**Background**
Our toy range lacks a radio-controlled character for children of about five and up. Shops ask for a floor toy in which a robot figure rides a skateboard and does turns and spins under the child's control. The handset is a separate project and talks to the toy at 2.4 GHz.

**Goals**
- The board drives forwards and backwards, steers both ways and turns on the spot on hard floors. Top speed is at least 0.4 m/s.
- The figure turns on the board without limit, either way, one turn in 1.5 s or less.
- Head and arms can be posed by hand and stay put.
- The toy plays sounds, and stops when the radio signal ends.

**Constraints**
- At most 300 mm high; the board within 200 x 135 mm; at most 650 g with cells.
- Supply: 6 V from AA cells (IEC LR6, up to 14.5 x 50.5 mm). Average draw 4.5 W, two hours of play on a set.
- A child pulls or pushes with 10 N on head, arm or foot while the board is held, and leans on the board with 50 N.
- Holding a wheel or the figure while it is driven must do no damage.
- Toy safety to EN 71-1 and EN IEC 62115: cells reached only with a tool, the fastener stays with its cover, and a cell put in the wrong way round does no harm.
- 100,000 a year. This is a cheap product, and cost decides between equal solutions.
- We are a general toy maker with plastics, metal and paint shops, a tool room and hand assembly lines. Outside suppliers cover electronics, springs, castings, machined parts, textiles, rubber and packaging.

## Design

**What the brief means in numbers**

At 650 g the toy weighs 6.4 N. I estimate the centre of mass 32 mm ahead of the rear axle, so with a 98 mm wheelbase the front wheels carry 6.4 x 32/98 = 2.1 N. The hardest hand load is 10 N sideways at the raised left fist, about 220 mm above the sole: 2.2 N m through one standing foot.

**1. A motor for each rear wheel**

One motor with a trip mechanism that turns the board in reverse would be cheaper, but it can't back up straight or steer both ways. Two motors do all of it without a steering linkage.

The front wheels share one 3 mm steel axle and slide in a turn. They sit 108 mm from the middle of the rear axle. At a friction of 0.6 a turn on the spot takes 0.6 x 2.1 N x 108 mm = 0.135 N m. The rear wheels are 93.5 mm apart and 20 mm in radius, so each needs 0.135 x 20/93.5 = 0.029 N m. Front wheels are therefore hard ABS, which slides, and rear wheels carry TPE tyres, which must grip about 1.2 times as well.

**2. A wheel ratio between 30 and 47**

A 130-size motor gives 1.2 mN m at 9000 rpm. With 80% efficiency, turning needs a ratio of at least 30. A speed of 0.4 m/s on 40 mm wheels needs 191 rpm, so at most 47. I take 10:36, 10:36 and 10:32, which is 41.5:1. That gives 217 rpm, 0.45 m/s and 0.04 N m a wheel.

The last stage has a 16-tooth idler. In direct mesh the centres would be about 10.6 mm apart, while the second gear's tip (9.35 mm) and the half axle (1.5 mm) need 10.85.

Stalled, a wheel takes 0.11 N m. The idler's stud then carries up to 2 x 0.11/(0.008 x cos 20°) = 29 N. Its end lies under the second gear, where no case can hold it, so four ribs brace its post.

**3. The figure's motor stays in the board**

A motor in the figure would need wires across an endless joint. In the board, no wire crosses it. Between battery bay and deck there are 25.8 mm. A motor on end needs 34.5 mm with its shaft, so it lies flat and drives through a worm: 30:1, then 10:50, 150:1 in all and 60 rpm. The worm also holds the figure when the motor is off.

A worm can't be driven backwards, so a held figure needs a clutch. Without one, 10 N at a fist 120 mm out gives 1.2 N m, or 96 N on the last gear's teeth. The gear is therefore loose on the spindle and pressed against six 45° dogs. The spring gives 1.27 N/mm x 7.9 mm = 10 N, and the clutch slips near 0.1 N m. The drive is rated at 0.06 N m; friction under the figure takes about 0.012.

**4. One foot carries the figure**

The left foot hangs free over the nose, so the right leg carries everything. A ring of 42 mm on the deck takes the weight. A push at the raised fist tips the figure over that ring and pulls the spindle up with 2.3 N m/21 mm = 110 N. The spindle's 18 mm flange passes this to the drive's lid, and a collar of the deck backs the lid.

Each leg hangs on a keyed hollow peg, 18 mm outside and 14 inside. At the right hip, 10 N x 165 mm over 363 mm³ gives 4.5 MPa. At a shoulder peg, 10 N x 85 mm over 96 mm³ gives 9 MPa.

**5. Poses held by squeezed rings**

Click joints give steps and wear. Instead, head and arms turn on flanged pegs, each with a 10 x 2 O-ring squeezed by 17%. I expect 0.1 N m. An arm of about 19 g needs at most 0.016. The right arm stops where it meets the head; the left one turns all round.

**6. Cells across the board, low down**

Six volts means four AA cells. Side by side along the board they need 58.8 mm, and the tub has 57.6 between its walls at that height, so they lie across it. Their weight sits between the axles. Cells of 14.5 x 50.5 mm fit the pitch of 14.7 mm and, nub aside, the 50.2 mm between end ribs.

The door has two hooks and a captive M2 screw in a brass insert. Each plus contact lies 0.5 mm behind two ribs, so only a cell's nub reaches it; a reversed cell breaks the circuit.

**7. Electronics**

- One board of 50 x 29 mm holds the radio, controller, motor bridges and speaker stage.
- All three motors starting together draw 2.4 A. The slide switch is rated at 0.5 A, so it only works the gate of a power transistor.
- Each bridge limits its motor to 1 A, and the controller is to stop a motor that stays over 0.55 A for a second.
- The leads that run aft lie in forks on the bay's roof. At the board, all leads end in five plugs, no two alike.

**8. A tail that can touch down**

At stall the two wheels could push with 0.22 N m/20 mm = 11 N. With the centre of mass about 69 mm up, 6.4 N x 32/69 = 3 N is enough to lift the nose if the tyres grip, so two skids stop the board at about 13°. Two small rollers sit in the tail behind them; on a flat floor the skids touch first.

**Making it at 100,000 a year**

- Shells, deck, chassis, wheels and cases: injection-moulded ABS, mostly 1.5 to 1.8 mm thick. Limbs split into front and back shells, with lapped seams and screws from behind. The upper arms are 2.2 mm thick and glued.
- Gears: moulded acetal and PA6, paired so that unlike plastics run together. Metal gears would cost more. At stall the last stage's teeth carry 14 N, about 25 MPa at the root, where moist PA6 bears 40 or so; wear is to be tested.
- Axles and roller pins: steel wire, cut and knurled.
- Battery contacts: stamped spring steel, nickel plated.
- Bought: motors, cells, speaker, switch, plugs, O-rings, gear pins, clutch clip and door hardware. Of 48 thread-forming screws, 47 are one size, 2.2 x 6.5.

**Putting it together**

1. Press pinions and worm on the motors.
2. Load each face of the gear frame and screw on its case.
3. Fit insert, contacts, rollers, switch, speaker and wheel drive in the chassis.
4. Press in the half axles with their wheels until they bottom; fit the front axle.
5. Screw down the circuit board and plug in all leads but the spin motor's.
6. Close head, arms and legs, lay them in the trunk's front shell and screw on the back. Glue on the belt and screw on the sole plate.
7. Build the clutch and spin drive, and hang them under the deck.
8. Plug in the spin motor, lower the deck and screw it from below.
9. Press on the figure and drive its screw through a well in the chassis.
10. Fit cells and door.

For service, the figure comes off by that one screw and the deck by six. The glued upper arms don't open.

**Check against the brief**

The playing time below needs an answer from the buyer. The model that follows does nothing yet to lengthen it, and its release waits for that answer.

| Target | Verdict |
|---|---|
| Drive, steer, turn on the spot | Met on torque: 0.04 N m against 0.029; tyre grip to be tested |
| 0.4 m/s | Met: 0.45 |
| Figure's turn in 1.5 s, endless | Met: 1.0 s |
| Poses hold | To be tested |
| Sounds; stop on lost signal | Speaker fitted; both to be tested with the controller's program |
| Height 300 mm | Met: 270, and about 290 with the left arm raised |
| Board 200 x 135 mm | Met: 176 x 118 |
| 650 g | Met by estimate: 510 to 575; to be weighed |
| 6 V, 4.5 W, two hours | 6 V met; two hours at 4.5 W take 9 Wh, or 1.9 Ah at a mean of about 1.2 V a cell, more than an alkaline AA cell gives at that load: a likely miss, to be tested. Question to the buyer: may a set last less than two hours, or may the controller hold the average draw below 4.5 W, at the cost of tamer play? |
| 10 N by hand | The pegs' 4.5 to 9 MPa is well under the 40 or so that ABS bears, but counts their two halves as one: to be worked out for split pegs. Across the shoe, 2.2 N m over 16.7 mm puts about 66 N on each sole screw, and the spindle's screw carries about 110 N: to be tested, with longer screws if they pull out |
| 50 N on the board | Shared by both rear wheels, 170 MPa in the half axles. All on one wheel, 52 N x 16.75 mm over 2.65 mm³ is about 330 MPa, close to yield: to be tested, and an axle that stays bent needs a harder steel |
| Held wheel or figure | Clutch provided for the figure. A wheel motor stalls at 0.9 A, under its bridge's limit, so the controller's one-second stop must protect it; that program isn't shown yet. Both to be tested |
| Toy safety | Tool, captive screw and reversed cell provided for; to be tested |
| 100,000 a year, cheap | Processes suit the volume; not costed |

A trade-off I accept: the sliding front wheels make the board turn poorly on deep carpet. The idler's stud, held at one end only, stays open: at stall, 29 N x 2.05 mm over 2.65 mm³ is 22 MPa in ABS, before the notch at its root and fatigue. If those use up the margin, it must become a steel pin.

design.py (build123d, millimetres) builds the pieces and their assembly, and ends with product, the parts list, where each made piece names the folder of its shop programs. Its other words: bodies: what moves as one, the first standing still; joins: how the copies of a body hold; joints: a tree, each at 0 in the pose drawn; holds_by: the pair that keeps a setting, or hand, or load; flexible: thin and springy; stops: copies that meet at the end of a range; couples: gears, screws, belts and cables; rolls: how it runs on the floor; cables: drawn only; order: each copy with the way it comes from, and how far; show: about six seconds of the product at work; along: threaded on before the wire is fixed; in_place: wound, tied or threaded where it sits; yearly: how many are made in a year; spec: the ratings, loads, sizes and flows of such a product; turn: leaves its place by turning; drives: what moves each axis. Part 1 of 3:

FILE: design.py
"""Radio-controlled a figure that spins on a driven board."""
from bisect import bisect
from functools import cache, partial
from itertools import accumulate
from math import acos, atan2, copysign, cos, degrees, dist, hypot, pi, radians, sin, sqrt, tan

from build123d import *


def polar(radius, angle, about=(0, 0)):
    return about[0] + radius * cos(radians(angle)), about[1] + radius * sin(radians(angle))


def along(origin, way, pull):
    """A frame with X along way, and Z as near to pull as that allows."""
    way = Vector(way).normalized()
    return Plane(Vector(origin), x_dir=way, z_dir=Vector(pull) - way * way.dot(Vector(pull))).location


def bent(bend, share=1):
    """The frame of a limb's section at that share of its bend (centre on Y, angle)."""
    return Pos(0, bend[0]) * Rot(Z=bend[1] * share) * Pos(0, -bend[0])


def heading(yaw, dip):
    return Vector(*polar(cos(radians(dip)), yaw), -sin(radians(dip)))


def mirrored(outline):
    """An outline that is symmetric about the X axis, from its corners on the +Y side."""
    return [*outline, *((c[0], -c[1], *c[2:]) for c in outline[::-1] if c[1])]


# ---------------------------------------------------------------- sizes: all mouldings
DRAFT, SHELL_DRAFT, RIB_DRAFT, PEG_DRAFT = 0.75, 1.5, 0.6, 3
WALL, THIN_WALL, RIB = 1.8, 1.5, 1.2
PLAY, SNUG = 0.1, 0.05                      # a side: sliding, and located
RIGHT, LEFT = 1, -1
FRONT, BACK = 1, -1
HANDS = (RIGHT, LEFT)

# Thread-forming screws 2.2 x 6.5 (ISO 7049)
SCREW_D, SCREW_L, SCREW_HEAD_D, SCREW_HEAD_H = 2.2, 6.5, 4.2, 1.8
PILOT_D, CLEAR_D, BOSS_D, WELL_D, TUBE_D = 1.76, 2.5, 4.5, 4.6, 6.9
WELL_FLOOR, SPIGOT, PILOT_MAX = 1.5, 1, 13
LEAD_IN = 0.3

# ---------------------------------------------------------------- sizes: the figure
# Each shell is drawn with X along the limb, Z the way its mould opens, and its seam at z = 0.
# Seams are lapped: the inner half of the back shell's wall runs on into a rebate in the front shell
# Rows are (x, y0, y1, back, front, fullness, skew); screws are (x, y, z of the joint).
LIP_H = 0.6
TRUNK = Pos(-6, 35.5, 150.5) * Rot(Z=17) * Rot(Y=7.5) * Rot(X=4.5) * along((0, 0, 0), (0, 0, 1), (1, 0, 0))
BELT_LOW, BELT_HIGH, NECK = -3, 4.5, 60
CHEST = ((BELT_HIGH, -24.5, 24.5, 25, 25.5, 2.2), (9, -26, 26, 27, 27.5, 2.2), (16, -27.5, 27.5, 29, 29.5, 2.2),
         (28, -29.5, 29.5, 31.7, 31, 2.1), (38, -31.5, 31.5, 32, 30, 2.1), (47, -31, 31, 29, 25.5, 2.1),
         (54, -28.8, 28.8, 23, 19.5, 2.2), (58, -24.8, 24.8, 17, 14.5, 2.2), (NECK, -18, 18, 12.5, 11.5, 2.2))
WAIST = ((-8, -21, 21, 22.5, 20.5, 2.2), (10, -21, 21, 22.5, 20.5, 2.2))
HIPS = ((-44, -3.5, 3.5, 9, 6, 2), (-41.5, -7, 7, 18, 12, 2), (-35, -13, 13, 27, 19, 2), (-27, -20.5, 20.5, 31.5, 23, 2),
        (-18, -26.5, 26.5, 32.5, 24.2, 2.1), (-10, -27.5, 27.5, 30.5, 24.2, 2.2), (BELT_LOW, -25.5, 25.5, 27.5, 24, 2.2))
TRUNK_SCREWS = ((47.5, 0, 10), (36, 25.6, -1), (36, -25.6, -1), (-8.5, 22, -1), (-8.5, -22, -1))
HIP_AT, HIP_SLANT = (-26, 15), 48         # centre of the flat that a leg sits on, and its slope
SHOULDER_AT, SHOULDER_SLANT = (47.8, 28), 12
BADGE, BADGE_D, BADGE_DISC_D = Pos(36, 0, 31.8) * Rot(Y=9), 19, 14.5
COLLAR = {FRONT: mirrored([(44, 6, 3), (53, 12, 8), (59.3, 20)]), BACK: mirrored([(43.5, 6, 3), (54, 12, 8), (59.3, 20)])}
PECTORAL = [(35, 12, 2), (40.5, 20, 5), (36.5, 27, 5), (37.5, 30), (43, 28.5, 1), (52, 16, 3), (44, 10, 1)]
STOMACH = mirrored([(5.3, 23.5), (15, 26.3), (15, 17, 12), (19, 8, 3), (9.5, 3, 2)])
CROTCH = mirrored([(-36, 2.5, 1), (-22, 5, 10), (-4, 6)])
CHEST_BAR = [(32.5, 11, 2), (38, 11, 2), (39, 22, 2), (33.5, 22, 2)]
HIP_RING_AT, HIP_RING_D = (-17, 11), (8.5, 5)
PANEL_RISE, TRIM_RISE = 0.4, 1.5

BELT_T, BELT_PEG_D, BELT_PEG_Y = 1.5, 2.5, 8
BUCKLE = mirrored([(-16, 0, 0.6), (-3.5, 6.3, 0.6), (-1.2, 3.9, 0.6)])
BUCKLE_FOOT = mirrored([(BELT_LOW + 0.3, 5.6), (-1.2, 4), (BELT_HIGH - 0.55, 3.8)])
BUCKLE_GEM = mirrored([(-11, 0, 0.5), (-5, 2.8, 0.5)])
BUCKLE_BACK, BUCKLE_FRONT = 24.8, 26.4

HEAD_R, CHIN, CROWN_RISE, HEAD_TURN = 30.8, 28, 0.9, 43
HEAD = TRUNK * Pos(NECK + PLAY + CHIN, 0, 0) * Rot(X=HEAD_TURN)
DIMPLE_AT, DIMPLE_D = (2, 1), 1.6
HEAD_SCREWS = ((22, 0, 5), (-19.8, 14, 2), (-19.8, -14, 2))
CROWN = {FRONT: mirrored([(13, 11.5, 4), (23, 15, 10), (36, 15)]), BACK: mirrored([(13, 8.5, 3), (23, 15, 10), (36, 15)])}
VISOR = mirrored([(-19, 14, 30), (-15, 26), (-10, 34), (-1.5, 34), (11, 23.5), (5, 17)])
VISOR_T, VISOR_FROM, VISOR_PEGS, VISOR_PEG_D = 1.2, 3.5, ((-7, 11), (-7, -11)), 3
EAR_DROP, EAR_SWEEP, EAR_D, EAR_TOP = 10, 11.5, 15, 32.3
EAR_FIN = mirrored([(-2, 2.9), (23.5, 2.2, 0.6)])
EAR_BLADE = (3, 9)
EARS = {h: Rot(X=-h * (90 + EAR_SWEEP)) for h in HANDS}

# A limb hangs on a hollow peg with a flange behind its neighbour's wall: (neck, flange, wall that it passes, bore)
NECK_PEG, SHOULDER_PEG = (10, 14.5, WALL, 5.5), (10, 14.5, WALL, 4)
HIP_PEG, BALL_PEG, ELBOW_PEG = (18, 23, WALL, 14), (13, 17.5, THIN_WALL, 8.5), (9.5, 13.4, THIN_WALL, 4.5)
FLANGE_T, KEY_RISE, KEY_FLANK = 1.8, 1.2, 50
RING_CORD, RING_GAP = 2, 1.55               # O-ring 10 x 2, 50 Shore A: squeezed 17% once the play is taken up, it holds 0.1 N m
RING_LEAD, RING_RAMP = 0.45, 1.5            # depth and length of the ramps on which the trunk's wall rides up a ring

LEG = {RIGHT: ((0, -18, 18, 20, 22, 2.1, 0), (3, -19.5, 18, 19.8, 29, 2.1, -2), (7, -20, 17.5, 18.5, 35.5, 2.1, -3),
               (12, -19.5, 16.5, 14.5, 38, 2.2, -3), (19, -17.5, 15, 8.5, 35.5, 2.2, -1.5), (28, -16, 14.5, 13, 31, 2.3, 0),
               (37, -15.5, 15.5, 20, 29, 2.4, 0)),
       LEFT: ((0, -17.5, 18, 20, 21, 2.1, 0), (10, -15.5, 22, 19.5, 23.5, 2.1, 0), (20, -11.5, 25, 17, 28.5, 2.1, 1),
              (28, -8, 26.5, 13, 32, 2.1, 2), (35, -5.5, 27.5, 9, 32.8, 2.2, 2), (47, -3.5, 30.5, 14, 30.5, 2.3, 0),
              (60, -2, 34, 22, 29, 2.5, 0))}
BEND = {RIGHT: (80, 26.5), LEFT: (-79, -37)}  # centre on Y, angle from hip to hem
HEM = {RIGHT: (0, 0), LEFT: (11, -15)}        # the same for the slant of the hem alone
ANKLE = {RIGHT: 0, LEFT: 15}
SHOE_H = 24
SHOE = {RIGHT: ((-7, -8, 8, 10, 19, 2.4), (-3.5, -11.5, 11.5, 15, 31, 2.5), (0, -13.5, 13.5, 18.5, 38.5, 2.6), (4.5, -15, 15, 24, 44.5, 2.7),
                (9, -16, 16, 27.3, 48, 2.8), (15, -16.5, 16.5, 28.6, 49, 2.9), (SHOE_H, -16.7, 16.7, 28.8, 49.2, 3)),
        LEFT: ((-7, -8, 8, 10, 19, 2.4), (-3.5, -12, 12, 15, 30, 2.5), (0, -14.5, 14.5, 19, 37.5, 2.6), (4.5, -16, 16, 23.5, 45, 2.7),
               (9, -17.2, 17.2, 26.3, 49.5, 2.8), (15, -18, 18, 27.7, 52.5, 2.9), (SHOE_H, -18.2, 18.2, 28, 54, 3))}
TOE_CAP = mirrored([(13.5, 14.5, 3), (SHOE_H - 0.8, 14.8)])
TONGUE = mirrored([(-9, 11), (8, 11.5, 6)])
HEEL_CAP = mirrored([(8, 12, 7), (SHOE_H - 0.8, 13.8)])
HEEL_CREASE = [(1.5, -26), (6.5, -19, 12), (10.5, -8), (11.7, -8.4), (7.7, -19.6, 13), (2.7, -26.6)]   # side view
SHOE_RISE, CREASE_RISE = 0.7, 0.2
KNEE_AT, KNEE_RISE = {RIGHT: (14, -2.5), LEFT: (34, 13)}, 0.7
KNEE_PAD = mirrored([(-10, 10, 7), (11, 8, 6.5)])
HEEL_SCREW, SOLE_SCREWS, SOLE_BOSS_H = (12.5, -6.5, 26), {FRONT: 41.5, BACK: -21.5}, 6.5
LEG_SCREWS = {RIGHT: ((7, -6.5, 14),), LEFT: ((10, 3, 6), (45, 8.5, 12))}

HIP = {h: TRUNK * Pos(HIP_AT[0], h * HIP_AT[1]) * Rot(Z=h * (180 - HIP_SLANT)) for h in HANDS}
THIGH = {h: HIP[h].x_axis.direction for h in HANDS}
LEGS = {h: along(HIP[h].position + THIGH[h] * SNUG, THIGH[h], THIGH[h].cross(Vector(0, 0, -h))) for h in HANDS}
SOLE_ROLL = {RIGHT: 0, LEFT: 3}             # the right sole stands level
FOOT = {h: bent(BEND[h]) * Pos(0, ANKLE[h]) * Rot(Z=h * (THIGH[h].get_angle(Vector(0, 0, -1)) + SOLE_ROLL[h]) - BEND[h][1]) for h in HANDS}

CAP = ((0, -22, 13.5, 13.3, 15, 2.7), (3, -22, 13, 13.5, 15.2, 2.6), (8, -21.5, 9.5, 12.3, 14, 2.4), (12, -20, 4.5, 10, 11.5, 2.3),
       (15, -17.5, -1.5, 7, 8, 2.2), (16.6, -14.5, -6.5, 3.3, 3.7, 2))
CAP_AT, CAP_SLANT, CAP_SCREW = (13.2, 5.3), 21, (7.3, 5, -1)
CAP_BORDER, CAP_BORDER_RISE = (0.4, 3), 0.3
ARM_SWING = {RIGHT: 3, LEFT: -12}
ARM_RANGE = (-201.5, 85.8)                  # the bent right arm meets the head; the left one turns all round
SHOULDER = {h: TRUNK * Pos(SHOULDER_AT[0], h * SHOULDER_AT[1]) * Rot(Z=h * (90 - SHOULDER_SLANT)) for h in HANDS}
CAP_SEAT = {h: Pos(CAP_AT[0], h * CAP_AT[1]) * Rot(Z=-h * (90 + CAP_SLANT)) for h in HANDS}
CAPS = {h: SHOULDER[h] * Rot(X=h * ARM_SWING[h]) * CAP_SEAT[h] for h in HANDS}
CAP_UP = {h: CAPS[h].x_axis.direction for h in HANDS}

BALL_R, BALL_DROP, ELBOW_R = 13, 6, 8.3
ARM_WALL, DOWEL_AT, DOWEL_D = 2.2, (5, 0), 2.5      # the upper arm is thicker than the other limbs: a pull at the fist bends it
FOREARM_WAY = {RIGHT: heading(11, 16), LEFT: heading(92, 35)}
ELBOW_AT = {RIGHT: (18, 5), LEFT: (16, 13.5)}   # from the ball's centre: along the forearm, and down from the cap
FOREARM = ((0, -9, 9, 8.4, 8.3, 2.1), (3.5, -9.5, 9.5, 8.8, 8.7, 2.1), (7.5, -9, 9, 8.5, 7.2, 2.1), (13, -10.5, 10.5, 9.8, 8, 2.2),
           (21, -12.5, 12.5, 11, 9.5, 2.3), (28, -13.2, 13.2, 9.8, 10, 2.4), (34, -12.6, 12.6, 7.5, 8.2, 2.5), (38.5, -10, 10, 4, 5, 2.5))
FOREARM_PAD = mirrored([(13, 6.5, 6), (33, 8.6, 7)])
HAND_DIMPLE_AT, HAND_DIMPLE_D, HAND_DIMPLE_DEPTH = (35.3, -6), 2.8, 0.4   # on the back of the left hand
FOREARM_SCREWS = ((13.5, 0, -0.5), (26, 0, 0.5))
FIST = {RIGHT: [(26, 0), (30, 4), (39, 3.7), (43.7, 1.6), (43.8, 0), (43.4, -11), (39.5, -15.8), (32, -15), (28.5, -8)],
        LEFT: [(26, 0), (30, 4), (41, 3.7), (47.4, 1.6), (47.5, 0), (47.1, -13), (43.5, -17.5), (33, -15.5), (27.5, -8)]}
THUMB = [(21, 0), (21.1, 1.6), (24, 2.7), (30.5, 2.7), (32.9, 1.6), (33, 0), (32.5, -14.5), (30, -17.5), (22.5, -17), (21.3, -12)]
FINGERS, FINGER_PITCH, FINGER_GAP, FINGER_DEPTH, THUMB_Y = 4, 5.7, 1.2, 0.9, (8.5, 17.5)
BALL = {h: (CAPS[h] * Pos(-BALL_DROP, 0)).position for h in HANDS}
ELBOW = {h: BALL[h] + FOREARM_WAY[h] * ELBOW_AT[h][0] - CAP_UP[h] * ELBOW_AT[h][1] for h in HANDS}
UPPER_ARMS = {h: along(BALL[h], ELBOW[h] - BALL[h], FOREARM_WAY[h].cross(CAP_UP[h])) for h in HANDS}
FOREARMS = {h: along(ELBOW[h], FOREARM_WAY[h], (0, 0, 1)) for h in HANDS}

# ---------------------------------------------------------------- sizes: the board (+Y to the nose, rear axle at y = 0)
WHEEL_D, WHEEL_W, TYRE_T, TYRE_LIP, HUB_D, HUB_OUT, SPOKES = 40, 19.5, 2, 0.5, 6.6, 3.7, 5
TYRE_STRETCH = 0.4                          # its bore is this much small a side, and grips with 0.3 N m
WEB_Z = WHEEL_W - 5                         # the dished face of a wheel
AXLE_D, AXLE_Z, WHEELBASE, AXLE_GRIP = 3, WHEEL_D / 2, 98, 14
FRONT_WHEEL_X, REAR_WHEEL_X = 34.5, 37      # inner faces
BEARING_D, TREAD_DRAFT = AXLE_D + 0.25, 1
KNURL_GRIP, KNURL_L = 0.04, 11              # on the plain shaft; a knurl stands 0.15 proud of that, and is drawn plain

DECK_TOP, DECK_SKIRT, DECK_EDGE_R, KICK_FROM, KICK = 56, 11, 3, -12, 3.6
DECK_PLAN = [(58.8, -56.5, 12), (58.8, -31, 25), (49.5, -8, 30), (54.4, 119, 37)]
DECK_UNDER = DECK_TOP - WALL
DECK_RIBS_X, DECK_RIBS_Y, DECK_RIB_REACH = 35, (-4, 37, 73, 97), 46
PIP_X, PIP_D, PIP_DROP = 15.4, 4, 0.9       # two pips under the tail's skirt
POST_Z = 38.5                               # where the deck's posts meet the chassis
POSTS = [(h * x, y) for x, y in ((38.5, -47.6), (26.3, 18), (25.3, 105.4)) for h in HANDS]

TUB_W, FLOOR_Z, FLOOR_T, RIM_Z = 61.6, 10.5, 1.6, 47
NOSE = [(85.6, FLOOR_Z), (85.8, 14.6), (97, 14.6), (101.8, 17), (109, 36), (109.2, RIM_Z)]   # underside (y, z)
TAIL_FROM, TAIL_Y, TAIL_SLOPE, TRAY_DEPTH, BELLY_Y, BELLY_Z = -22.5, -53, 32.5, 8.7, (-19, 12), 7
TRAY_W, TRAY_END_W, TRAY_NOTCH, GUARD_W, TAIL_BOX_Z = 114, 99, 2.5, 110, 53
GUARD_NOTCH = (51.7, 45.2)                  # (x, z) where a guard steps in under the deck's skirt
SLOPE = Pos(0, TAIL_FROM, FLOOR_Z) * Rot(X=-TAIL_SLOPE)   # on the tail's underside, Z into the tray
GRILLE_COLUMNS, GRILLE_ROWS, GRILLE_PITCH, GRILLE_D, GRILLE_FROM = 10, 7, (4.9, 3), 1.6, -27.5
SKID_AT, SKID_D, SKID_Z = (43.8, -25.4), 4.5, 5.4
ROLLER_AT, ROLLER_D, ROLLER_W, ROLLER_PIN, ROLLER_PIN_GRIP = (35, -37.5, 21.6), 8, 6, 12, 0.08
CHEEK_SIZE, CHEEK_RISE, BEZEL_SIZE, BEZEL_RISE, BEZEL_HOLE_D = (11, 11.5), 0.9, (9.6, 21), 0.5, 2.6   # pads round the rollers and the switch
SWITCH_AT, SWITCH_PITCH, SWITCH_THROW, SWITCH_PLATE = (-49.5, -34.4, 26.4), 15, 3, 0.4   # slide switch SS12F, 19.5 x 5.8
COVER_H, DUCT_Y, DUCT_W, DUCT_Z, DUCT_L = 8.5, 1.5, 5, 1.9, 19.5   # the switch's cover, with a duct for its leads
SPEAKER_AT, SPEAKER_D, SPEAKER_H = (0, -17.8), 27, 5                 # on the slope
# Forks that keep the leads clear of the deck's posts and the spin drive
FORKS = {RIGHT: ((19.2, 27.5), (24.6, 39.8), (24.6, 69.2)), LEFT: ((-19.2, 27.5), (-19.2, 62))}
FORK_GAP, FORK_TINE, FORK_TOP = 2.2, (1, 3), 35.5

# Four AA cells (IEC LR6) across the tub
CELL_D, CELL_L, CELL_PITCH, CELL_Z, BAY_Y = 14.3, 50.3, 14.7, 19.3, 54.5
CELL_COUNT = 4
BAY_W, BAY_L, BAY_TOP = 57.2, CELL_COUNT * CELL_PITCH + 0.2, 26.8
CELLS_Y = [BAY_Y + (k - 1.5) * CELL_PITCH for k in range(CELL_COUNT)]
DOOR_Z, DOOR_T, DOOR_PANEL_W, DOOR_SCREW, DOOR_TAB_X, DOOR_TAB_W = 10.4, 1.6, 47, (0, 90), 13, 8
DOOR_PLAY, DOOR_SEAT, DOOR_RIB_X, DOOR_WASHER_T = 0.25, DOOR_Z + 0.2, 13, 0.5
INSERT_Z = DOOR_Z + DOOR_T + DOOR_WASHER_T
DOOR_THREAD, DOOR_SCREW_L, INSERT_D, INSERT_L, INSERT_BOSS_D = 2, 6, 3, 4, 6.2    # an M2 screw in a brass insert
# Ribs at a cell's plus and minus end. A plus finger has no preload and lies 0.5 behind its ribs, on a prop: only a cell's nub reaches it
CELL_STOPS, CELL_STOP_Y, PROP_X = {1: 24.5, -1: 25.7}, 3.7, 27.62
# A minus finger presses with 1.7 N on the shortest cell (49.2) and 4.8 N on the longest (50.5)
STRIP_T, STRIP_BEND_R, FINGER_W, CONTACT_X, CONTACT_H = 0.3, 1.2, 5, 27.9, 7
BAY_ROOF = BAY_TOP + FLOOR_T
CONTACT_Z, BARB, BARB_AT = BAY_ROOF + 6, 0.2, (1.5, 3)   # a barb on each edge bites into its post
FINGER_ROOT, FINGER_BEND, FINGER_TIP, FINGER_TIP_BEND, FINGER_PRELOAD, FINGER_PRESS = 0.6, 11.5, 3.8, 45, 6, 0.15
BRIDGE_W, TERMINAL_W, TAG_W, TAG_L, TAG_HOLE_AT, TAG_HOLE_D = 24, 10, 3, 4, 2.4, 1.2

# Gears: module 0.5, 20 degrees
MODULE, BACKLASH, SHIFT, PIN_D, STUD_D = 0.5, 0.12, 0.3, 2, 3
MESH_IN = 0.05                              # centres stand this much close, as the bearings' play opens them
PINION, WHEEL, IDLER, AXLE_GEAR, WORM_WHEEL, SPIN_GEAR = 10, 36, 16, 32, 30, 50
DRIVE_RATIO, SPIN_RATIO = (WHEEL / PINION) ** 2 * AXLE_GEAR / PINION, WORM_WHEEL * SPIN_GEAR / PINION
MOTOR_D, MOTOR_FLATS, MOTOR_L, MOTOR_NOSE, MOTOR_TAIL, MOTOR_SHAFT = 20, 15, 25, (6, 1.6), (10, 2), 9.5   # size 130


def apart(one, other):
    return MODULE * (one + other) / 2 - MESH_IN


def corner_angle(a, b, opposite):
    return degrees(acos((a * a + b * b - opposite * opposite) / (2 * a * b)))


# The wheel drive is drawn in its own frame: X along the board, Y up, Z along the axles
# Each rear wheel has its motor and train. The motors lie head to tail in a frame, and a case covers the train on each of its faces
GEARBOX = Plane.YZ.location
AXLE_AT, SECOND_BEARING, SECOND_REACH, FIRST_BEARING, MOTOR_BEARING = (0, AXLE_Z), 161, 18.3, 118, {RIGHT: 155, LEFT: 25}
SECOND_AT = polar(SECOND_REACH, SECOND_BEARING, AXLE_AT)
IDLER_REACH = apart(PINION, IDLER) + SHIFT * MODULE
IDLER_AT = polar(IDLER_REACH, SECOND_BEARING - 180 - corner_angle(SECOND_REACH, IDLER_REACH, apart(IDLER, AXLE_GEAR)), SECOND_AT)
FIRST_AT = polar(apart(PINION, WHEEL), FIRST_BEARING, SECOND_AT)
MOTOR_AT = {h: polar(apart(PINION, WHEEL), MOTOR_BEARING[h], FIRST_AT) for h in HANDS}
# Distances from the middle of the board
MOTOR_FACE, GEAR_FROM, GEAR_TO, SECOND_FROM, FIRST_FROM, CASE_IN = 13.2, 12.4, 16.2, 16.7, 19.7, 23.2
FRAME_FACE, CASE_OUT, CASE_JOINT, PAD_FACE = MOTOR_FACE + THIN_WALL, CASE_IN + THIN_WALL, 17.7, TUB_W / 2 - 4.6
WHEEL_FACE, PINION_L, END_PLAY, GEAR_ROOM, SLEEVE_ROOM = 2.5, 4.5, 0.15, 0.5, 0.15
GEAR_HUB_D, GEAR_FLOOR, TRUNNION_D = 6.4, 1.6, 7.6   # a half axle bottoms on its gear's floor; a case's trunnion lies in a saddle of the chassis
CASE_SCREWS = ((-22.7, 49.4), (-11.8, 13.4), (-3.6, 32.2))
IDLER_TIES = (CASE_SCREWS[1], AXLE_AT, MOTOR_AT[LEFT], SECOND_AT)   # a rib runs from the idlers' posts towards each of these
TIE_ROOT, TIE_TOP = 1.25, GEAR_FROM - GEAR_ROOM
CASE_FEET, FOOT_X, FOOT_T = ((14.3, 19), (-47.2, 36.4)), 18.9, 1.8   # (along the board, height)
NOTCH_SIZE, GATE_WELL = 3, 0.4              # a notch for a motor's leads; a well for the gate's mark in a hub's end
# Dowel pins ISO 2338, shut in between shoulders and blind holes; their light grip only stands them up while the gears are loaded
CASE_PIN, CASE_PIN_FROM, SPIN_PIN, SPIN_PIN_Z, PIN_GRIP = 16, 8.8, 18, 32, 0.03

# The spin drive hangs under the deck
SPIN_AT = (0, 17)
WORM_GEAR_AT = (0, SPIN_AT[1] + apart(PINION, SPIN_GEAR) - MESH_IN)   # closer still, for the spindle's play
WORM_D, WORM_TURNS, WORM_FROM = 5, 6, 4.2   # from the motor's face
WORM_X, WORM_Z, SPIN_MOTOR_Y = (WORM_D + MODULE * WORM_WHEEL) / 2, 39.2, 42.5
SPIN_FLOOR, SPIN_LID, SPIN_EAR_Z = WORM_Z - MOTOR_FLATS / 2, 49.9, 46.5
SPIN_PLAN = [(-13.6, 3.9, 13.2), (13.6, 3.9, 13.2), (14.2, 33), (20.1, 39.5, 2), (20.1, 67.8, 1), (-6.6, 67.8, 1), (-9, 34, 10), (-13.6, 26, 10)]
SPIN_LID_SCREWS, SPIN_EARS = ((-5, 65.8), (-6.4, 46), (17.6, 27)), ((-18.3, 12), (18.3, 12), (-11.8, 55), (24.5, 55))
EAR_WEB, COLLAR_D, PILOT_RING_H = (5.5, 6.3), 15.4, 1.5   # the deck's collar is piloted in a ring on the lid
STEM_D, JOURNAL_D, SPINDLE_BORE, END_FLOAT = 8, 12, 5.2, 0.2
HEX_AF, HEX_GRIP, HEX_TOP = 10, 0.06, 64.8   # the hexagon is drawn tight into the sole plate, so that no torque reaches the screw
HUB_SCREW_D, HUB_SCREW_L, HUB_PILOT_D, HUB_BOSS_D, HUB_FLOOR = 2.6, 12, 2.1, 5.6, 2
ACCESS_D, ACCESS_TOP = 5.8, 29.5            # a well through the chassis reaches that screw
CLIP_BORE, CLIP_D, CLIP_H, CLIP_GROOVE_D, CLIP_GROOVE_W = 7.7, 13, 0.9, 7.6, 0.7   # the clip's teeth drop into a groove in the stem
CLUTCH_Z, CLUTCH_D, DOGS, DOG_H, SPIN_GEAR_W = 47.3, 18, 6, 0.8, 3.6
SPRING_D, SPRING_WIRE, SPRING_COILS, SPRING_FREE, SPRING_SEAT = 11, 0.8, 3, 18, 33.6   # 10 N: the clutch slips at 0.1 N m
SPRING_FITTED = CLUTCH_Z - SPIN_GEAR_W - SPRING_SEAT
THRUST_D, THRUST_Z, TURNTABLE_D, PLATE_H, PLATE_RIM = 42, 57.2, 55, 9, 0.9
SOLE = LEGS[RIGHT] * FOOT[RIGHT] * Pos(SHOE_H, 0) * Rot(Y=-90)   # under the right shoe: Z up, X to the toe
PLATE_TOP = SOLE.position.Z
HUB_SEAT = PLATE_TOP - WALL - 0.6 - (HUB_SCREW_L - HUB_FLOOR)   # the spindle's screw draws it up to here

PCB_AT, PCB_SIZE, PCB_T, PCB_HOLES = (0, 86.3, 35.5), (50, 29), 1.6, ((-21, 3.6), (21, 3.6))
PCB_CORNER_R, PCB_HOLE_D, SOCKET_Y, PCB_REST = 2, 2.7, -10, (20, 73)   # a rib (half length, y) lies under the row of sockets
# JST series: (pitch, width over the outer poles, depth, height, height with the plug, amperes, socket's and plug's type)
SERIES = {"XH": (2.5, 4.9, 5.75, 7, 9.8, 3, "XH-A", "XHP"), "PH": (2, 3.9, 4.5, 6, 8, 2, "PH-K", "PHR"), "ZH": (1.5, 3, 3.5, 4.5, 5.6, 1, "ZR", "ZHR")}
# No two plugs are alike: (series, poles, x on the board)
SOCKETS = {"Cell": ("XH", 2, -18.5), "Switch": ("PH", 2, -9.5), "Speaker": ("ZH", 2, -2), "Spin motor": ("PH", 3, 6.5), "Wheel motor": ("PH", 4, 17.7)}


# ---------------------------------------------------------------- sculpted bodies
def evened(rows, count):
    """Rows at even steps, on curves that pass through the given ones and never overshoot them."""
    steps = [hypot(b[0] - a[0], max(abs(v - u) for u, v in zip(a[1:5], b[1:5]))) for a, b in zip(rows, rows[1:])]
    rates = [[(v - u) / h for u, v in zip(a, b)] for a, b, h in zip(rows, rows[1:], steps)]
    slopes = [rates[0], *([2 * p * q / (p + q) if p * q > 0 else 0 for p, q in zip(a, b)] for a, b in zip(rates, rates[1:])), rates[-1]]
    run, out = [0, *accumulate(steps)], []
    for i in range(count):
        k = min(bisect(run, s := run[-1] * i / (count - 1)), len(steps)) - 1
        t, h = (s - run[k]) / steps[k], steps[k]
        out.append([(1 + 2 * t) * (1 - t) ** 2 * a + t * (1 - t) ** 2 * h * p + t * t * (3 - 2 * t) * b + t * t * (t - 1) * h * q
                    for a, b, p, q in zip(rows[k], rows[k + 1], slopes[k], slopes[k + 1])])
    return out


def inset(rows, wall):
    """The rows of the surface that lies wall inside (or, if negative, outside) the given one."""
    fine, inward = evened(rows, 400), (1, -1, -1, -1)
    start, end = fine[0][0] + wall, fine[-1][0] - wall
    out = []
    for x in [start, *(r[0] for r in fine[::4] if start + 0.05 < r[0] < end - 0.05), end]:
        near = [(r, sqrt(max(wall ** 2 - (r[0] - x) ** 2, 0))) for r in fine if abs(r[0] - x) <= abs(wall) + 1e-6]
        sizes = [way * (max(way * r[i] + reach for r, reach in near) if wall > 0 else min(way * r[i] - reach for r, reach in near))
                 for i, way in enumerate(inward, 1)]
        if sizes[1] - sizes[0] > 1.5 and min(sizes[2:]) > 0.8:
            out.append([x, *sizes, *min(near, key=lambda n: abs(n[0][0] - x))[0][5:]])
    return out


def arch(row, side, tilt):
    """Points on one half of a section, from the seam over the crown to the seam; it leans in by the draft."""
    x, y0, y1, back, front, power, skew = row
    depth, middle, half = (front if side > 0 else back), (y0 + y1) / 2, (y1 - y0) / 2
    lean, fine = min(tan(radians(SHELL_DRAFT)) * depth, 0.3 * half), []
    for k in range(201):
        turn = k * pi / 200
        rise = abs(sin(turn)) ** (2 / power) if 0 < k < 200 else 0
        across = (half - lean * rise) * copysign(abs(cos(turn)) ** (2 / power), cos(turn))
        fine.append((x + tilt * depth * rise, middle + across + skew * (side > 0) * rise ** power, side * depth * rise))
    run = [0, *accumulate(map(dist, fine, fine[1:]))]
    spots = [(bisect(run, s := run[-1] * k / 12) - 1, s) for k in range(1, 12)]
    between = [[a + (b - a) * (s - run[i]) / (run[i + 1] - run[i]) for a, b in zip(fine[i], fine[i + 1])] for i, s in spots]
    points = [Vector(*p) for p in (fine[0], *between, fine[-1])]
    return points, [Vector(way * tilt * depth, -lean, way * side * depth).normalized() * (run[-1] / 12) for way in (1, -1)]


def sections(rows, wall):
    """Evenly spaced rows, each with the tilt that gives the two end faces their draft."""
    rows = [(*r, 0)[:7] for r in rows]
    length = sum(hypot(b[0] - a[0], max(abs(v - u) for u, v in zip(a[1:5], b[1:5]))) for a, b in zip(rows, rows[1:]))
    rows = evened(inset(rows, wall) if wall else rows, min(max(round(length / 3), 5), 24))
    return [(r, tan(radians(DRAFT)) * (1 - 2 * (r[0] - rows[0][0]) / (rows[-1][0] - rows[0][0]))) for r in rows]


def half_body(rows, side, wall=0, past=1, bend=None, hem=(0, 0)):
    """One half of a smooth body along X, lofted through rows (x, y0, y1, back, front, fullness, skew).
    side 1 is the front (+Z), -1 the back; the body runs on a little past its seam at z = 0."""
    wires, length = [], rows[-1][0]
    for row, tilt in sections(rows, wall):
        points, (up, down) = arch(row, side, tilt)
        step = past / 3
        points = [points[0] - up * step, *points, points[-1] + down * step]
        curve = Edge.make_spline(points, [up, down], parameters=[-step, *range(13), 12 + step], scale=False)
        wire, share = Wire([curve, Edge.make_line(points[-1], points[0])]), (row[0] - wall) / (length - 2 * wall)
        wires.append(bent(bend, share) * bent(hem, share ** 3) * Pos(-share * length, 0) * wire if bend else wire)
    return Solid.make_loft(wires)


def prism(outline, z0, z1, draft=DRAFT, grow=0):
    """An outline of corners (x, y) or (x, y, radius), drawn at z0 and carried to z1, where it is smaller by the draft."""
    def ring(z, shrink):
        corners, edges, tangents = [Vector(*c[:2], z) for c in outline], [], []
        turn = copysign(1, sum(a.X * b.Y - b.X * a.Y for a, b in zip(corners, corners[1:] + corners[:1])))
        for k, corner in enumerate(corners):
            a, b = (corner - corners[k - 1]).normalized(), (corners[(k + 1) % len(corners)] - corner).normalized()
            convex = copysign(1, a.cross(b).Z * turn)
            inward = Vector(0, 0, turn).cross(a + b) / (1 + a.dot(b))
            corner = corner + inward * shrink
            radius = max(outline[k][2] - convex * shrink, 0.1) if len(outline[k]) > 2 else 0
            reach = radius * tan(radians(a.get_angle(b)) / 2)
            tangents.append((corner - a * reach, corner + b * reach, a if radius else None))
        for (start, end, way), following in zip(tangents, tangents[1:] + tangents[:1]):
            edges += [Edge.make_tangent_arc(start, way, end)] if way else []
            edges.append(Edge.make_line(end, following[0]))
        return Wire(edges)
    if not draft:
        return Solid.extrude(Face(ring(z0, -grow)), (0, 0, z1 - z0))
    return Solid.make_loft([ring(z0, -grow), ring(z1, abs(z1 - z0) * tan(radians(draft)) - grow)], ruled=True)


def box(x0, x1, y0, y1, z0, z1, draft=0, radius=0):
    """A block, drawn at z0, that narrows towards z1."""
    corners = [(x0, y0), (x1, y0), (x1, y1), (x0, y1)]
    return prism([(*c, radius) for c in corners] if radius else corners, z0, z1, draft)


def pin(at, d, z0, z1, draft=0):
    """A round pin along Z, of diameter d at z0, that narrows towards z1."""
    plane, height = Plane((*at, z0), x_dir=(0.6, 0.8, 0), z_dir=(0, 0, z1 - z0)), abs(z1 - z0)
    if draft:
        return Solid.make_cone(d / 2, d / 2 - height * tan(radians(draft)), height, plane)
    return Solid.make_cylinder(d / 2, height, plane)


def turned(profile, axis=Axis.Z):
    """A solid of revolution from corners (radius, height) about Z, or (along, radius) about X."""
    corners = [(a, 0, b) if axis == Axis.Z else (a, b, 0) for a, b in profile]
    return Solid.revolve(Face(Wire.make_polygon(corners)), 360, axis)


def beyond_seam(side):
    """All that lies on the other side of a shell's seam."""
    return box(-200, 200, -200, 200, 0, -side * 200)


def cut(*tools):
    add(list(tools), mode=Mode.SUBTRACT)


def joined(first, *others):
    return first.fuse(*others) if others else first


# ---------------------------------------------------------------- features that all shells share
def flat(frame, side, wall=0):
    """What a flat takes off a shell: all beyond the frame's YZ plane, which leans back from the seam by the draft."""
    lean = tan(radians(DRAFT))
    return frame * Plane.XZ.location * prism([(-wall + 5 * lean, -5 * side), (40, -5 * side), (40, 60 * side), (-wall - 60 * lean, 60 * side)], -45, 45, 0)


def keyed_neck(r, x0, x1):
    """A round neck along X that rises to a key above and below, with flanks that draw from either limb's mould."""
    y, z = polar(r, KEY_FLANK)
    crest, edges = y - (r + KEY_RISE - z) * tan(radians(KEY_FLANK)), []
    for e in (1, -1):
        corners = [(x0, e * u, e * v) for u, v in ((y, -z), (r, 0), (y, z), (crest, r + KEY_RISE), (-crest, r + KEY_RISE), (-y, z))]
        edges += [Edge.make_three_point_arc(*corners[:3]), *map(Edge.make_line, corners[2:], corners[3:])]
    return Solid.extrude(Face(Wire(edges)), (x1 - x0, 0, 0))


def peg(frame, sizes, gap=SNUG, keyed=True):
    """A flanged peg along the frame's X: keyed, or round for a joint that turns."""
    neck, flange, cone, seat = sizes[0] / 2, sizes[1] / 2, tan(radians(PEG_DRAFT)), SNUG + sizes[2] + gap
    tip = seat + FLANGE_T
    head = [(seat + (flange - neck) * cone, flange), (tip, flange), (tip + (flange - 1) * cone, 1), (tip + (flange - 1) * cone, 0)]
    if keyed:
        return frame * keyed_neck(neck, -1, seat + 0.5).fuse(turned([(seat - cone, 0), (seat - cone, neck - 1), *head], Axis.X))
    return frame * turned([(-1, 0), (-1, neck), (seat, neck), *head], Axis.X)


def peg_bore(frame, sizes, gap=SNUG, grow=0):
    """The hollow in a peg."""
    r, end, cone = sizes[3] / 2 + grow, SNUG + sizes[2] + gap + grow, tan(radians(PEG_DRAFT))
    return frame * turned([(-3, 0), (-3, r), (end, r), (end + (r - 1) * cone, 1), (end + (r - 1) * cone, 0)], Axis.X)


def peg_hole(frame, sizes, keyed=True):
    """The hole for a peg. One that turns has a cone and, along the seam, a ramp that lead the wall over its friction ring."""
    r, wall, end = sizes[0] / 2, sizes[2], sizes[2] + 0.6
    if keyed:
        return frame * keyed_neck(r + SNUG, -1, end)
    hole = turned([(-1, 0), (-1, r + PLAY), (wall - RING_LEAD - 0.05, r + PLAY), (end, r + PLAY + RING_LEAD + 0.65), (end, 0)], Axis.X)
    ramp = prism([(wall - RING_LEAD, 0), (wall + RING_LEAD, -2 * RING_RAMP), (wall + RING_LEAD, 2 * RING_RAMP)], -sizes[1] / 2, sizes[1] / 2, 0)
    return frame * hole.fuse(Plane.XZ.location * ramp)


def key_frame(origin, way, one, other):
    """The frame of a keyed peg between two limbs: its keys lie midway between the pulls of their moulds."""
    a, b = one.z_axis.direction, other.z_axis.direction
    return along(origin, way, a + b * copysign(1, a.dot(b)))


def cavity_room(middle, side):
    """All that lies outside the middle of a shell's wall, on its side of the seam."""
    return beyond_seam(-side) - middle


def seam_slab(body, z0, z1):
    """The outline that a body has at its seam, carried from z0 to z1."""
    return joined(*(Solid.extrude(Pos(Z=z0) * face, (0, 0, z1 - z0)) for face in (Face.make_rect(400, 400) & body).faces()))


def lap(shell, side, body, wall, butted=()):
    """The lip on a back shell's rim, or the rebate in a front shell's. body gives the shape that lies so far inside the surface."""
    slab = seam_slab(body(wall / 2 + side * -SNUG), -1, LIP_H + (PLAY if side == FRONT else 1))
    slab = slab - [gap(PLAY * (side == BACK)) for gap in butted] if butted else slab
    if side == FRONT:
        cut(slab)
    else:
        rim = [face for face in shell.faces().filter_by(Plane.XY) if abs(face.center().Z) < 1e-4]
        add([Solid.extrude(land, (0, 0, LIP_H)) for face in rim for land in (face & slab).faces()])


def pilot(at, mouth, end, d=PILOT_D):
    """A led-in hole for a thread-forming screw, from the level of its mouth to that of its end."""
    r, way = d / 2, copysign(1, end - mouth)
    return Pos(*at[:2], mouth) * turned([(0, -way), (r + 0.2, -way), (r + 0.2, 0), (r, way * 0.2), (r - abs(end - mouth) * tan(radians(RIB_DRAFT)), end - mouth), (0, end - mouth)])


def screw_posts(screws, side, middle):
    """In the front shell, bosses with pilot holes; in the back shell, wells that reach across and locate on them."""
    if side == FRONT:
        posts = [pin(s[:2], BOSS_D, s[2], 60, -RIB_DRAFT) - pilot(s, s[2], s[2] + PILOT_MAX) for s in screws]
    else:
        posts = [pin(s[:2], TUBE_D, s[2] + SPIGOT, -45, -RIB_DRAFT) for s in screws]
    outside = cavity_room(middle, side)
    add([post - outside for post in posts])
    if side == BACK:
        cut(*(tool for s in screws for tool in (
            pin(s[:2], WELL_D, s[2] - WELL_FLOOR, -45, -RIB_DRAFT), pin(s[:2], CLEAR_D, s[2] - 2, s[2] + 0.5),
            pin(s[:2], BOSS_D + 2 * PLAY, s[2], s[2] + 2, -PEG_DRAFT))))


def panels(raised, outlines, side):
    """Relief: the parts of a slightly larger body that lie within the outlines."""
    return [raised & prism(outline, -0.5 * side, 60 * side) for outline in outlines]


def both_sides(outline):
    return [outline, [(c[0], -c[1], *c[2:]) for c in outline]]


# ---------------------------------------------------------------- head
HEAD_NECK = Pos(-CHIN, 0) * Rot(Z=180)


def ball(radius, side=FRONT):
    return Solid.make_sphere(radius, Plane((0, 0, 0), x_dir=(-1, 0, 0), z_dir=(0, 0, side)), angle1=-5)


@cache
def head_body(side, wall=0):
    with BuildPart() as body:
        add(ball(HEAD_R - wall * (4 / 3 if side == FRONT else 1), side))   # the face is thicker, for the visor's recess
        cut(flat(HEAD_NECK, side, wall))
    return body.part


def ear_slot(hand):
    """The notch in the back shell's rim that takes an ear's blade."""
    return box(-EAR_DROP - EAR_BLADE[0] / 2 - 0.2, -EAR_DROP + EAR_BLADE[0] / 2 + 0.2, hand * 24, hand * 32, 1, -11, RIB_DRAFT)


@cache
def make_head(side):
    with BuildPart() as shell:
        add(head_body(side))
        if side == FRONT:
            cut(prism(VISOR, VISOR_FROM, 40, -RIB_DRAFT) - ball(HEAD_R - VISOR_T))
        add(panels(ball(HEAD_R + CROWN_RISE, side), [CROWN[side]], side))
        add(peg(HEAD_NECK, NECK_PEG, RING_GAP + SNUG, keyed=False))
        cut(beyond_seam(side))
        cut(head_body(side, WALL))
        cut(peg_bore(HEAD_NECK, NECK_PEG, RING_GAP + SNUG))
        lap(shell, side, partial(head_body, BACK), WALL)
        screw_posts(HEAD_SCREWS, side, head_body(side, WALL * 0.75))
        if side == FRONT:
            cut(*(pin(at, VISOR_PEG_D + 2 * SNUG, 20, 35) for at in VISOR_PEGS))
        else:
            cut(*map(ear_slot, HANDS), pin(DIMPLE_AT, DIMPLE_D, 0.35 - HEAD_R, -HEAD_R - 1, -20))
    return shell.part


def make_visor():
    with BuildPart() as visor:
        add(ball(HEAD_R) & prism(VISOR, VISOR_FROM + SNUG, 40, RIB_DRAFT, -SNUG))
        cut(ball(HEAD_R - VISOR_T + SNUG))
        add([pin(at, VISOR_PEG_D, 22, 35) & ball(HEAD_R - VISOR_T / 2) for at in VISOR_PEGS])
    return visor.part


def ear_seat():
    return Solid.make_sphere(HEAD_R + SNUG, Plane.YZ)


def make_ear():
    """Drawn about the head's centre, Z outward. The disc leans with the head's side."""
    with BuildPart() as ear:
        r, top = EAR_D / 2, EAR_TOP + 1.2
        disc = turned([(0, 26), (r + 0.9, 26), (r, top - 3), (r - 0.9, top - 1.3), (r - 2.2, top - 0.6), (r - 3.3, top - 0.6), (r - 3.8, top - 1.1),
                       (r - 4.3, top - 1.1), (r - 5, top - 0.3), (0, top)])
        add(Pos(-EAR_DROP, 0, top - 2) * Rot(Y=-17) * Pos(0.5, 0, -top) * Pos(0, 0, 0.4) * disc)
        add(Pos(-EAR_DROP, 0) * prism(EAR_FIN, 24, EAR_TOP - 0.1, PEG_DRAFT))
        cut(ear_seat())
        w, length = EAR_BLADE
        add(box(-EAR_DROP - w / 2, -EAR_DROP + w / 2, -length / 2, length / 2, 29.9, 26.2, DRAFT, 0.6))
    return ear.part


# ---------------------------------------------------------------- trunk and belt
TRUNK_FLATS = {(name, h): TRUNK.inverse() * frames[h] for name, frames in (("shoulder", SHOULDER), ("hip", HIP)) for h in HANDS}
HIP_KEYS = {h: key_frame(LEGS[h].position, -THIGH[h], TRUNK, LEGS[h]) for h in HANDS}


def chest(side, wall=0):
    return half_body(CHEST, side, wall) - [flat(TRUNK_FLATS["shoulder", h], side, max(wall, 0)) for h in HANDS]


def hips(side, wall=0):
    return half_body(HIPS, side, wall, past=1.4) - [flat(TRUNK_FLATS["hip", h], side, max(wall, 0)) for h in HANDS]


@cache
def trunk_body(side, wall=0):
    with BuildPart() as body:
        add([chest(side, wall), half_body(WAIST, side, wall, past=1.8), hips(side, wall)])
        if side == FRONT:
            add(BADGE * pin((0, 0), BADGE_D - 2 * wall, -wall, -12, -14))
    return body.part


def belt_holes(side, d=BELT_PEG_D + 2 * SNUG):
    return [pin(((BELT_LOW + BELT_HIGH) / 2, h * BELT_PEG_Y), d, 15.5 * side, 30 * side) for h in HANDS]


RING_SEATS = [Pos(NECK, 0) * Rot(Z=180), *(TRUNK_FLATS["shoulder", h] * Rot(Z=180) for h in HANDS)]


def trunk_holes():
    return [*(peg_hole(seat, sizes, keyed=False) for seat, sizes in zip(RING_SEATS, (NECK_PEG, SHOULDER_PEG, SHOULDER_PEG))),
            *(peg_hole(TRUNK.inverse() * HIP_KEYS[h], HIP_PEG) for h in HANDS)]


def ring_land(seat, grow):
    """Where a friction ring bears, the seam is butted."""
    half = NECK_PEG[1] / 2 + 0.6 + grow
    return seat * box(-1, WALL + 2, -half, half, -3, 3)


@cache
def make_trunk(side):
    with BuildPart() as shell:
        add(trunk_body(side))
        plates = half_body(CHEST, side, -PANEL_RISE, past=0.7)
        add(panels(plates, [COLLAR[side], STOMACH, *both_sides(PECTORAL)] if side == FRONT else [COLLAR[side]], side))
        if side == FRONT:
            add(panels(half_body(CHEST, side, -TRIM_RISE, past=0.4), both_sides(CHEST_BAR), side))
            add(BADGE * pin((0, 0), BADGE_DISC_D, -0.5, 0.7, 20))
            trim = half_body(HIPS, side, -PANEL_RISE, past=0.7)
            add(panels(trim, [CROTCH], side))
            for at in ((HIP_RING_AT[0], h * HIP_RING_AT[1]) for h in HANDS):
                add(trim & (pin(at, HIP_RING_D[0], 15, 30, DRAFT) - pin(at, HIP_RING_D[1], 14, 31, -DRAFT)))
        cut(beyond_seam(side))
        cut(trunk_body(side, WALL))
        cut(*trunk_holes(), *belt_holes(side))
        lap(shell, side, partial(trunk_body, BACK), WALL, [partial(ring_land, seat) for seat in RING_SEATS])
        screw_posts(TRUNK_SCREWS, side, trunk_body(side, WALL / 2))
    return shell.part


def belt_band(side, x0, x1, grow, past):
    y0, y1, back, front, power = WAIST[0][1:]
    return half_body(tuple((x, y0 - grow, y1 + grow, back + grow, front + grow, power) for x in (x0, x1)), side, past=past)


@cache
def belt_outside(side):
    with BuildPart() as belt:
        middle = (BELT_LOW + BELT_HIGH) / 2
        add([belt_band(side, BELT_LOW + PLAY, BELT_HIGH - PLAY, BELT_T, 1), belt_band(side, middle - 1.2, middle + 1.2, BELT_T + PANEL_RISE, 0.6)])
        if side == FRONT:
            add(prism(BUCKLE_FOOT, 19, BUCKLE_BACK, 0))
        cut(beyond_seam(side))
    return belt.part


def belt_inside(side):
    return belt_band(side, BELT_LOW - 20, BELT_HIGH + 20, SNUG, 2)


def buckle_pocket():
    return box(-1.2, 2.6, -2.4, 2.4, 18, BUCKLE_BACK - 1.3, PEG_DRAFT)

def make_belt(side):
    with BuildPart() as belt:
        add(belt_outside(side))
        cut(belt_inside(side))
        add([p & belt_band(side, BELT_LOW, BELT_HIGH, BELT_T / 2, 1) for p in belt_holes(side, BELT_PEG_D)])
        if side == FRONT:
            add([prism(BUCKLE, BUCKLE_BACK, BUCKLE_FRONT, 10), prism(BUCKLE_GEM, BUCKLE_FRONT, BUCKLE_FRONT + PANEL_RISE, 10)])
            cut(buckle_pocket())
    return belt.part


# ---------------------------------------------------------------- legs
def on_leg(hand, x, y, z=0):
    """A place on the straight leg, carried round its bend."""
    return bent(BEND[hand], x / LEG[hand][-1][0]) * Pos(0, y, z)


def leg_screws(hand):
    spots = [on_leg(hand, *spot).position for spot in LEG_SCREWS[hand]]
    return tuple(tuple(p) for p in (*spots, (FOOT[hand] * Pos(HEEL_SCREW)).position))


@cache
def leg_body(hand, side, wall=0):
    with BuildPart() as body:
        add([half_body(LEG[hand], side, wall, bend=BEND[hand], hem=HEM[hand]), FOOT[hand] * half_body(SHOE[hand], side, wall, past=1.5)])
    return body.part


def sole_pilot(side, outside=1):
    """The pilot hole in the right sole, for a screw from the sole plate."""
    return FOOT[RIGHT] * Pos(SHOE_H, 0, SOLE_SCREWS[side]) * Rot(Y=-90) * pin((0, 0), PILOT_D - 0.12, SOLE_BOSS_H - 0.3, -outside, -RIB_DRAFT)


@cache
def make_leg(hand, side):
    with BuildPart() as shell:
        add(leg_body(hand, side))
        trims = panels(half_body(SHOE[hand], side, -SHOE_RISE, past=0.7), [TOE_CAP, TONGUE] if side == FRONT else [HEEL_CAP], side)
        add([FOOT[hand] * trim for trim in trims])
        if side == BACK:
            add(FOOT[hand] * (half_body(SHOE[hand], side, -CREASE_RISE) & Plane.XZ.location * prism(HEEL_CREASE, -30, 30, 0)))
        else:
            knee = half_body(LEG[hand], side, -KNEE_RISE, bend=BEND[hand], hem=HEM[hand])
            add(knee & on_leg(hand, *KNEE_AT[hand]) * prism(KNEE_PAD, 15, 45, PEG_DRAFT))
        key = LEGS[hand].inverse() * HIP_KEYS[hand]
        add(peg(key, HIP_PEG))
        cut(beyond_seam(side))
        cut(leg_body(hand, side, WALL))
        cut(peg_bore(key, HIP_PEG))
        lap(shell, side, partial(leg_body, hand, BACK), WALL)
        if hand == RIGHT:   # a pad in toe and heel for the sole plate's screws
            pad = box(SHOE_H - SOLE_BOSS_H - 1, SHOE_H - 1.2, -BOSS_D / 2, BOSS_D / 2, SOLE_SCREWS[side] - side * BOSS_D / 2, 60 * side, -RIB_DRAFT)
            add(FOOT[hand] * pad & leg_body(hand, side, WALL / 2))
            cut(sole_pilot(side))
        screw_posts(leg_screws(hand), side, leg_body(hand, side, WALL / 2))
    return shell.part


# ---------------------------------------------------------------- arms
ARM_KEYS = {h: key_frame(CAPS[h].position - CAP_UP[h] * SNUG, CAP_UP[h], CAPS[h], UPPER_ARMS[h]) for h in HANDS}
ELBOW_KEYS = {h: key_frame(ELBOW[h] - FOREARM_WAY[h] * SNUG, FOREARM_WAY[h], FOREARMS[h], UPPER_ARMS[h]) for h in HANDS}


def cap_face(hand):
    """The cap's face against the trunk, X towards the trunk."""
    return CAP_SEAT[hand].inverse() * Pos(PLAY, 0) * Rot(Z=180)


def cap_screws(hand):
    return ((CAP_SCREW[0], hand * CAP_SCREW[1], CAP_SCREW[2]),)


@cache
def cap_body(hand, side, wall=0):
    rows = CAP if hand == RIGHT else tuple((x, -y1, -y0, *rest) for x, y0, y1, *rest in CAP)
    return half_body(rows, side, wall) - flat(cap_face(hand), side, wall if wall >= 0 else 0.5)


@cache
def make_cap(hand, side):
    with BuildPart() as shell:
        add(cap_body(hand, side))
        add(cap_body(hand, side, -CAP_BORDER_RISE) & box(*CAP_BORDER, -30, 30, -0.3 * side, 20 * side, DRAFT))
        add(peg(cap_face(hand), SHOULDER_PEG, RING_GAP + SNUG, keyed=False))
        cut(beyond_seam(side))
        cut(cap_body(hand, side, THIN_WALL))
        cut(peg_bore(cap_face(hand), SHOULDER_PEG, RING_GAP + SNUG), peg_hole(CAPS[hand].inverse() * ARM_KEYS[hand], BALL_PEG))
        lap(shell, side, partial(cap_body, hand, BACK), THIN_WALL)
        screw_posts(cap_screws(hand), side, cap_body(hand, side, THIN_WALL / 2))
    return shell.part


def arm_keys(hand):
    """The frame and sizes of an upper arm's two pegs."""
    return [(UPPER_ARMS[hand].inverse() * keys[hand], sizes) for keys, sizes in ((ARM_KEYS, BALL_PEG), (ELBOW_KEYS, ELBOW_PEG))]


@cache
def upper_arm_body(hand, side, wall=0):
    length, r = (ELBOW[hand] - BALL[hand]).length, BALL_R - wall
    with BuildPart() as body:
        with BuildSketch():
            with BuildLine():
                shoulder = CenterArc((0, 0), r, 180, -98)
                taper = ThreePointArc(shoulder @ 1, (length, ELBOW_R - wall * 1.05), (length + 7, ELBOW_R - 2.3 - wall * 1.05))
                Polyline(taper @ 1, (length + 7, 0), shoulder @ 0)
            make_face()
        revolve(axis=Axis((0, 0, 0), (side, 0, 0)), revolution_arc=180)
        cut(*(flat(along(key.position, key.x_axis.direction, (0, 0, 1)), side, wall) for key, _ in arm_keys(hand)))
    return body.part


@cache
def make_upper_arm(hand, side):
    with BuildPart() as shell:
        add(upper_arm_body(hand, side))
        add([peg(*key) for key in arm_keys(hand)])
        cut(beyond_seam(side))
        cut(upper_arm_body(hand, side, ARM_WALL))
        cut(*(peg_bore(*key) for key in arm_keys(hand)))
        lap(shell, side, partial(upper_arm_body, hand, BACK), ARM_WALL)
        # A dowel leads the halves together, which are glued along the lap
        post = pin(DOWEL_AT, BOSS_D if side == FRONT else DOWEL_D + 1, 0, 20 * side, -RIB_DRAFT)
        if side == FRONT:
            post -= pin(DOWEL_AT, DOWEL_D + 4 * SNUG, -1, 20, RIB_DRAFT)
        add(post & upper_arm_body(hand, side, ARM_WALL / 2))
        if side == BACK:
            add(Pos(DOWEL_AT) * turned([(0, 0), (DOWEL_D / 2, 0), (DOWEL_D / 2, 2.6), (DOWEL_D / 2 - 0.4, 3), (0, 3)]))
    return shell.part


def knuckle(profile, y0, y1, side, wall=0):
    """A block of the hand: its side view, between two drafted flanks."""
    y0, y1 = sorted((y0, y1))
    return Plane.XZ.location * prism(profile, -30, 30, 0, -wall) & box(0, 60, y0 + wall, y1 - wall, -0.6 * side, 30 * side, DRAFT)


@cache
def forearm_body(hand, side, wall=0):
    half = (FINGERS * FINGER_PITCH - FINGER_GAP) / 2
    with BuildPart() as body:
        add(half_body(FOREARM, side, wall))
        add(knuckle(FIST[hand], -half, half, side, wall * 0.75 + FINGER_DEPTH))
        add(knuckle(THUMB, hand * THUMB_Y[0], hand * THUMB_Y[1], side, wall))
    return body.part


def fingertips(grow):
    """Round the fingers, where the front shell is shallow, the seam is butted."""
    return box(FOREARM[-1][0] - 2 - grow, 60, -20, 20, -3, 3)


@cache
def make_forearm(hand, side):
    with BuildPart() as shell:
        add(forearm_body(hand, side))
        for k in range(FINGERS):
            y = (k - FINGERS / 2) * FINGER_PITCH + FINGER_GAP / 2
            add(knuckle(FIST[hand], y, y + FINGER_PITCH - FINGER_GAP, side))
        if side == FRONT:
            add(panels(half_body(FOREARM, side, -SHOE_RISE, past=0.7), [FOREARM_PAD], side))
        if (hand, side) == (LEFT, FRONT):
            cut(pin(HAND_DIMPLE_AT, HAND_DIMPLE_D, 2, 12, -PEG_DRAFT) - half_body(FOREARM, side, HAND_DIMPLE_DEPTH))
        cut(beyond_seam(side))
        cut(forearm_body(hand, side, THIN_WALL))
        cut(peg_hole(FOREARMS[hand].inverse() * ELBOW_KEYS[hand], ELBOW_PEG))
        lap(shell, side, partial(forearm_body, hand, BACK), THIN_WALL, [fingertips])
        screw_posts(FOREARM_SCREWS, side, forearm_body(hand, side, THIN_WALL / 2))
    return shell.part


# ---------------------------------------------------------------- deck, chassis and door
def across(profile, half=80):
    """A side view of corners (y, z), carried across the board."""
    return Plane.YZ.location * prism(profile, -half, half, 0)


def symmetric(half):
    return [*half, *((-c[0], *c[1:]) for c in half[::-1])]


def under_deck(drop):
    """All below the deck's top, lowered by drop; the tail kicks up."""
    z = DECK_TOP - drop
    return across([(130, 0), (130, z), (KICK_FROM, z, 150 + drop), (KICK_FROM - 60, z + 60 * tan(radians(KICK))), (KICK_FROM - 60, 0)])


@cache
def deck_body(wall=0):
    with BuildPart() as body:
        add(prism(symmetric(DECK_PLAN), low := DECK_TOP - DECK_SKIRT - 2 - wall, DECK_TOP + 10, SHELL_DRAFT, -wall))
        add(under_deck(wall), mode=Mode.INTERSECT)
        fillet([e for face in body.faces() if face.normal_at().Z > 0.9 for e in face.edges() if abs(e.center().X) > 1 or not -40 < e.center().Y < 60],
               DECK_EDGE_R - wall)
    return body.part


def make_deck():
    with BuildPart() as deck:
        add(deck_body())
        cut(under_deck(DECK_SKIRT))
        cut(deck_body(WALL))
        tail = DECK_PLAN[0][1]
        skirt = DECK_TOP - DECK_SKIRT + (KICK_FROM - tail) * tan(radians(KICK))
        add([Plane.XZ.location * pin((h * PIP_X, skirt - PIP_DROP + PIP_D / 2), PIP_D, -tail - 0.4, -tail - WALL + 0.1) for h in HANDS])
        posts = [(at, POST_Z) for at in POSTS] + [(at, SPIN_EAR_Z) for at in SPIN_EARS]
        inside = under_deck(WALL / 2)
        add([(pin(at, BOSS_D - 0.2, z, 65, -RIB_DRAFT) - pilot(at, z, z + PILOT_MAX + 2)) & inside for at, z in posts])
        ribs = [box(-DECK_RIB_REACH, DECK_RIB_REACH, y - RIB / 2, y + RIB / 2, DECK_UNDER - 2.5, DECK_TOP - 1, -RIB_DRAFT) for y in DECK_RIBS_Y]
        ribs += [box(x - RIB / 2, x + RIB / 2, DECK_RIBS_Y[0], DECK_RIBS_Y[-1], DECK_UNDER - 2.4, DECK_TOP - 1, -RIB_DRAFT)
                 for x in (-DECK_RIBS_X, DECK_RIBS_X)]
        add(ribs)
        # The spindle's collar stands on the spin drive's lid and backs it when the toy is lifted by the figure
        foot, r = SPIN_LID + THIN_WALL, JOURNAL_D / 2 + PLAY - 0.02
        add(pin(SPIN_AT, COLLAR_D, foot, DECK_TOP - 1, -DRAFT))
        add(Pos(SPIN_AT) * turned([(THRUST_D / 2 - 1.2, DECK_TOP), (THRUST_D / 2 + 1.2, DECK_TOP), (THRUST_D / 2 + 0.7, THRUST_Z), (THRUST_D / 2 - 0.7, THRUST_Z)]))
        cut(Pos(SPIN_AT) * turned([(0, foot - 0.1), (r + 0.5, foot - 0.1), (r + 0.04, foot + 0.5), (r, DECK_TOP + 1), (0, DECK_TOP + 1)]))
    return deck.part
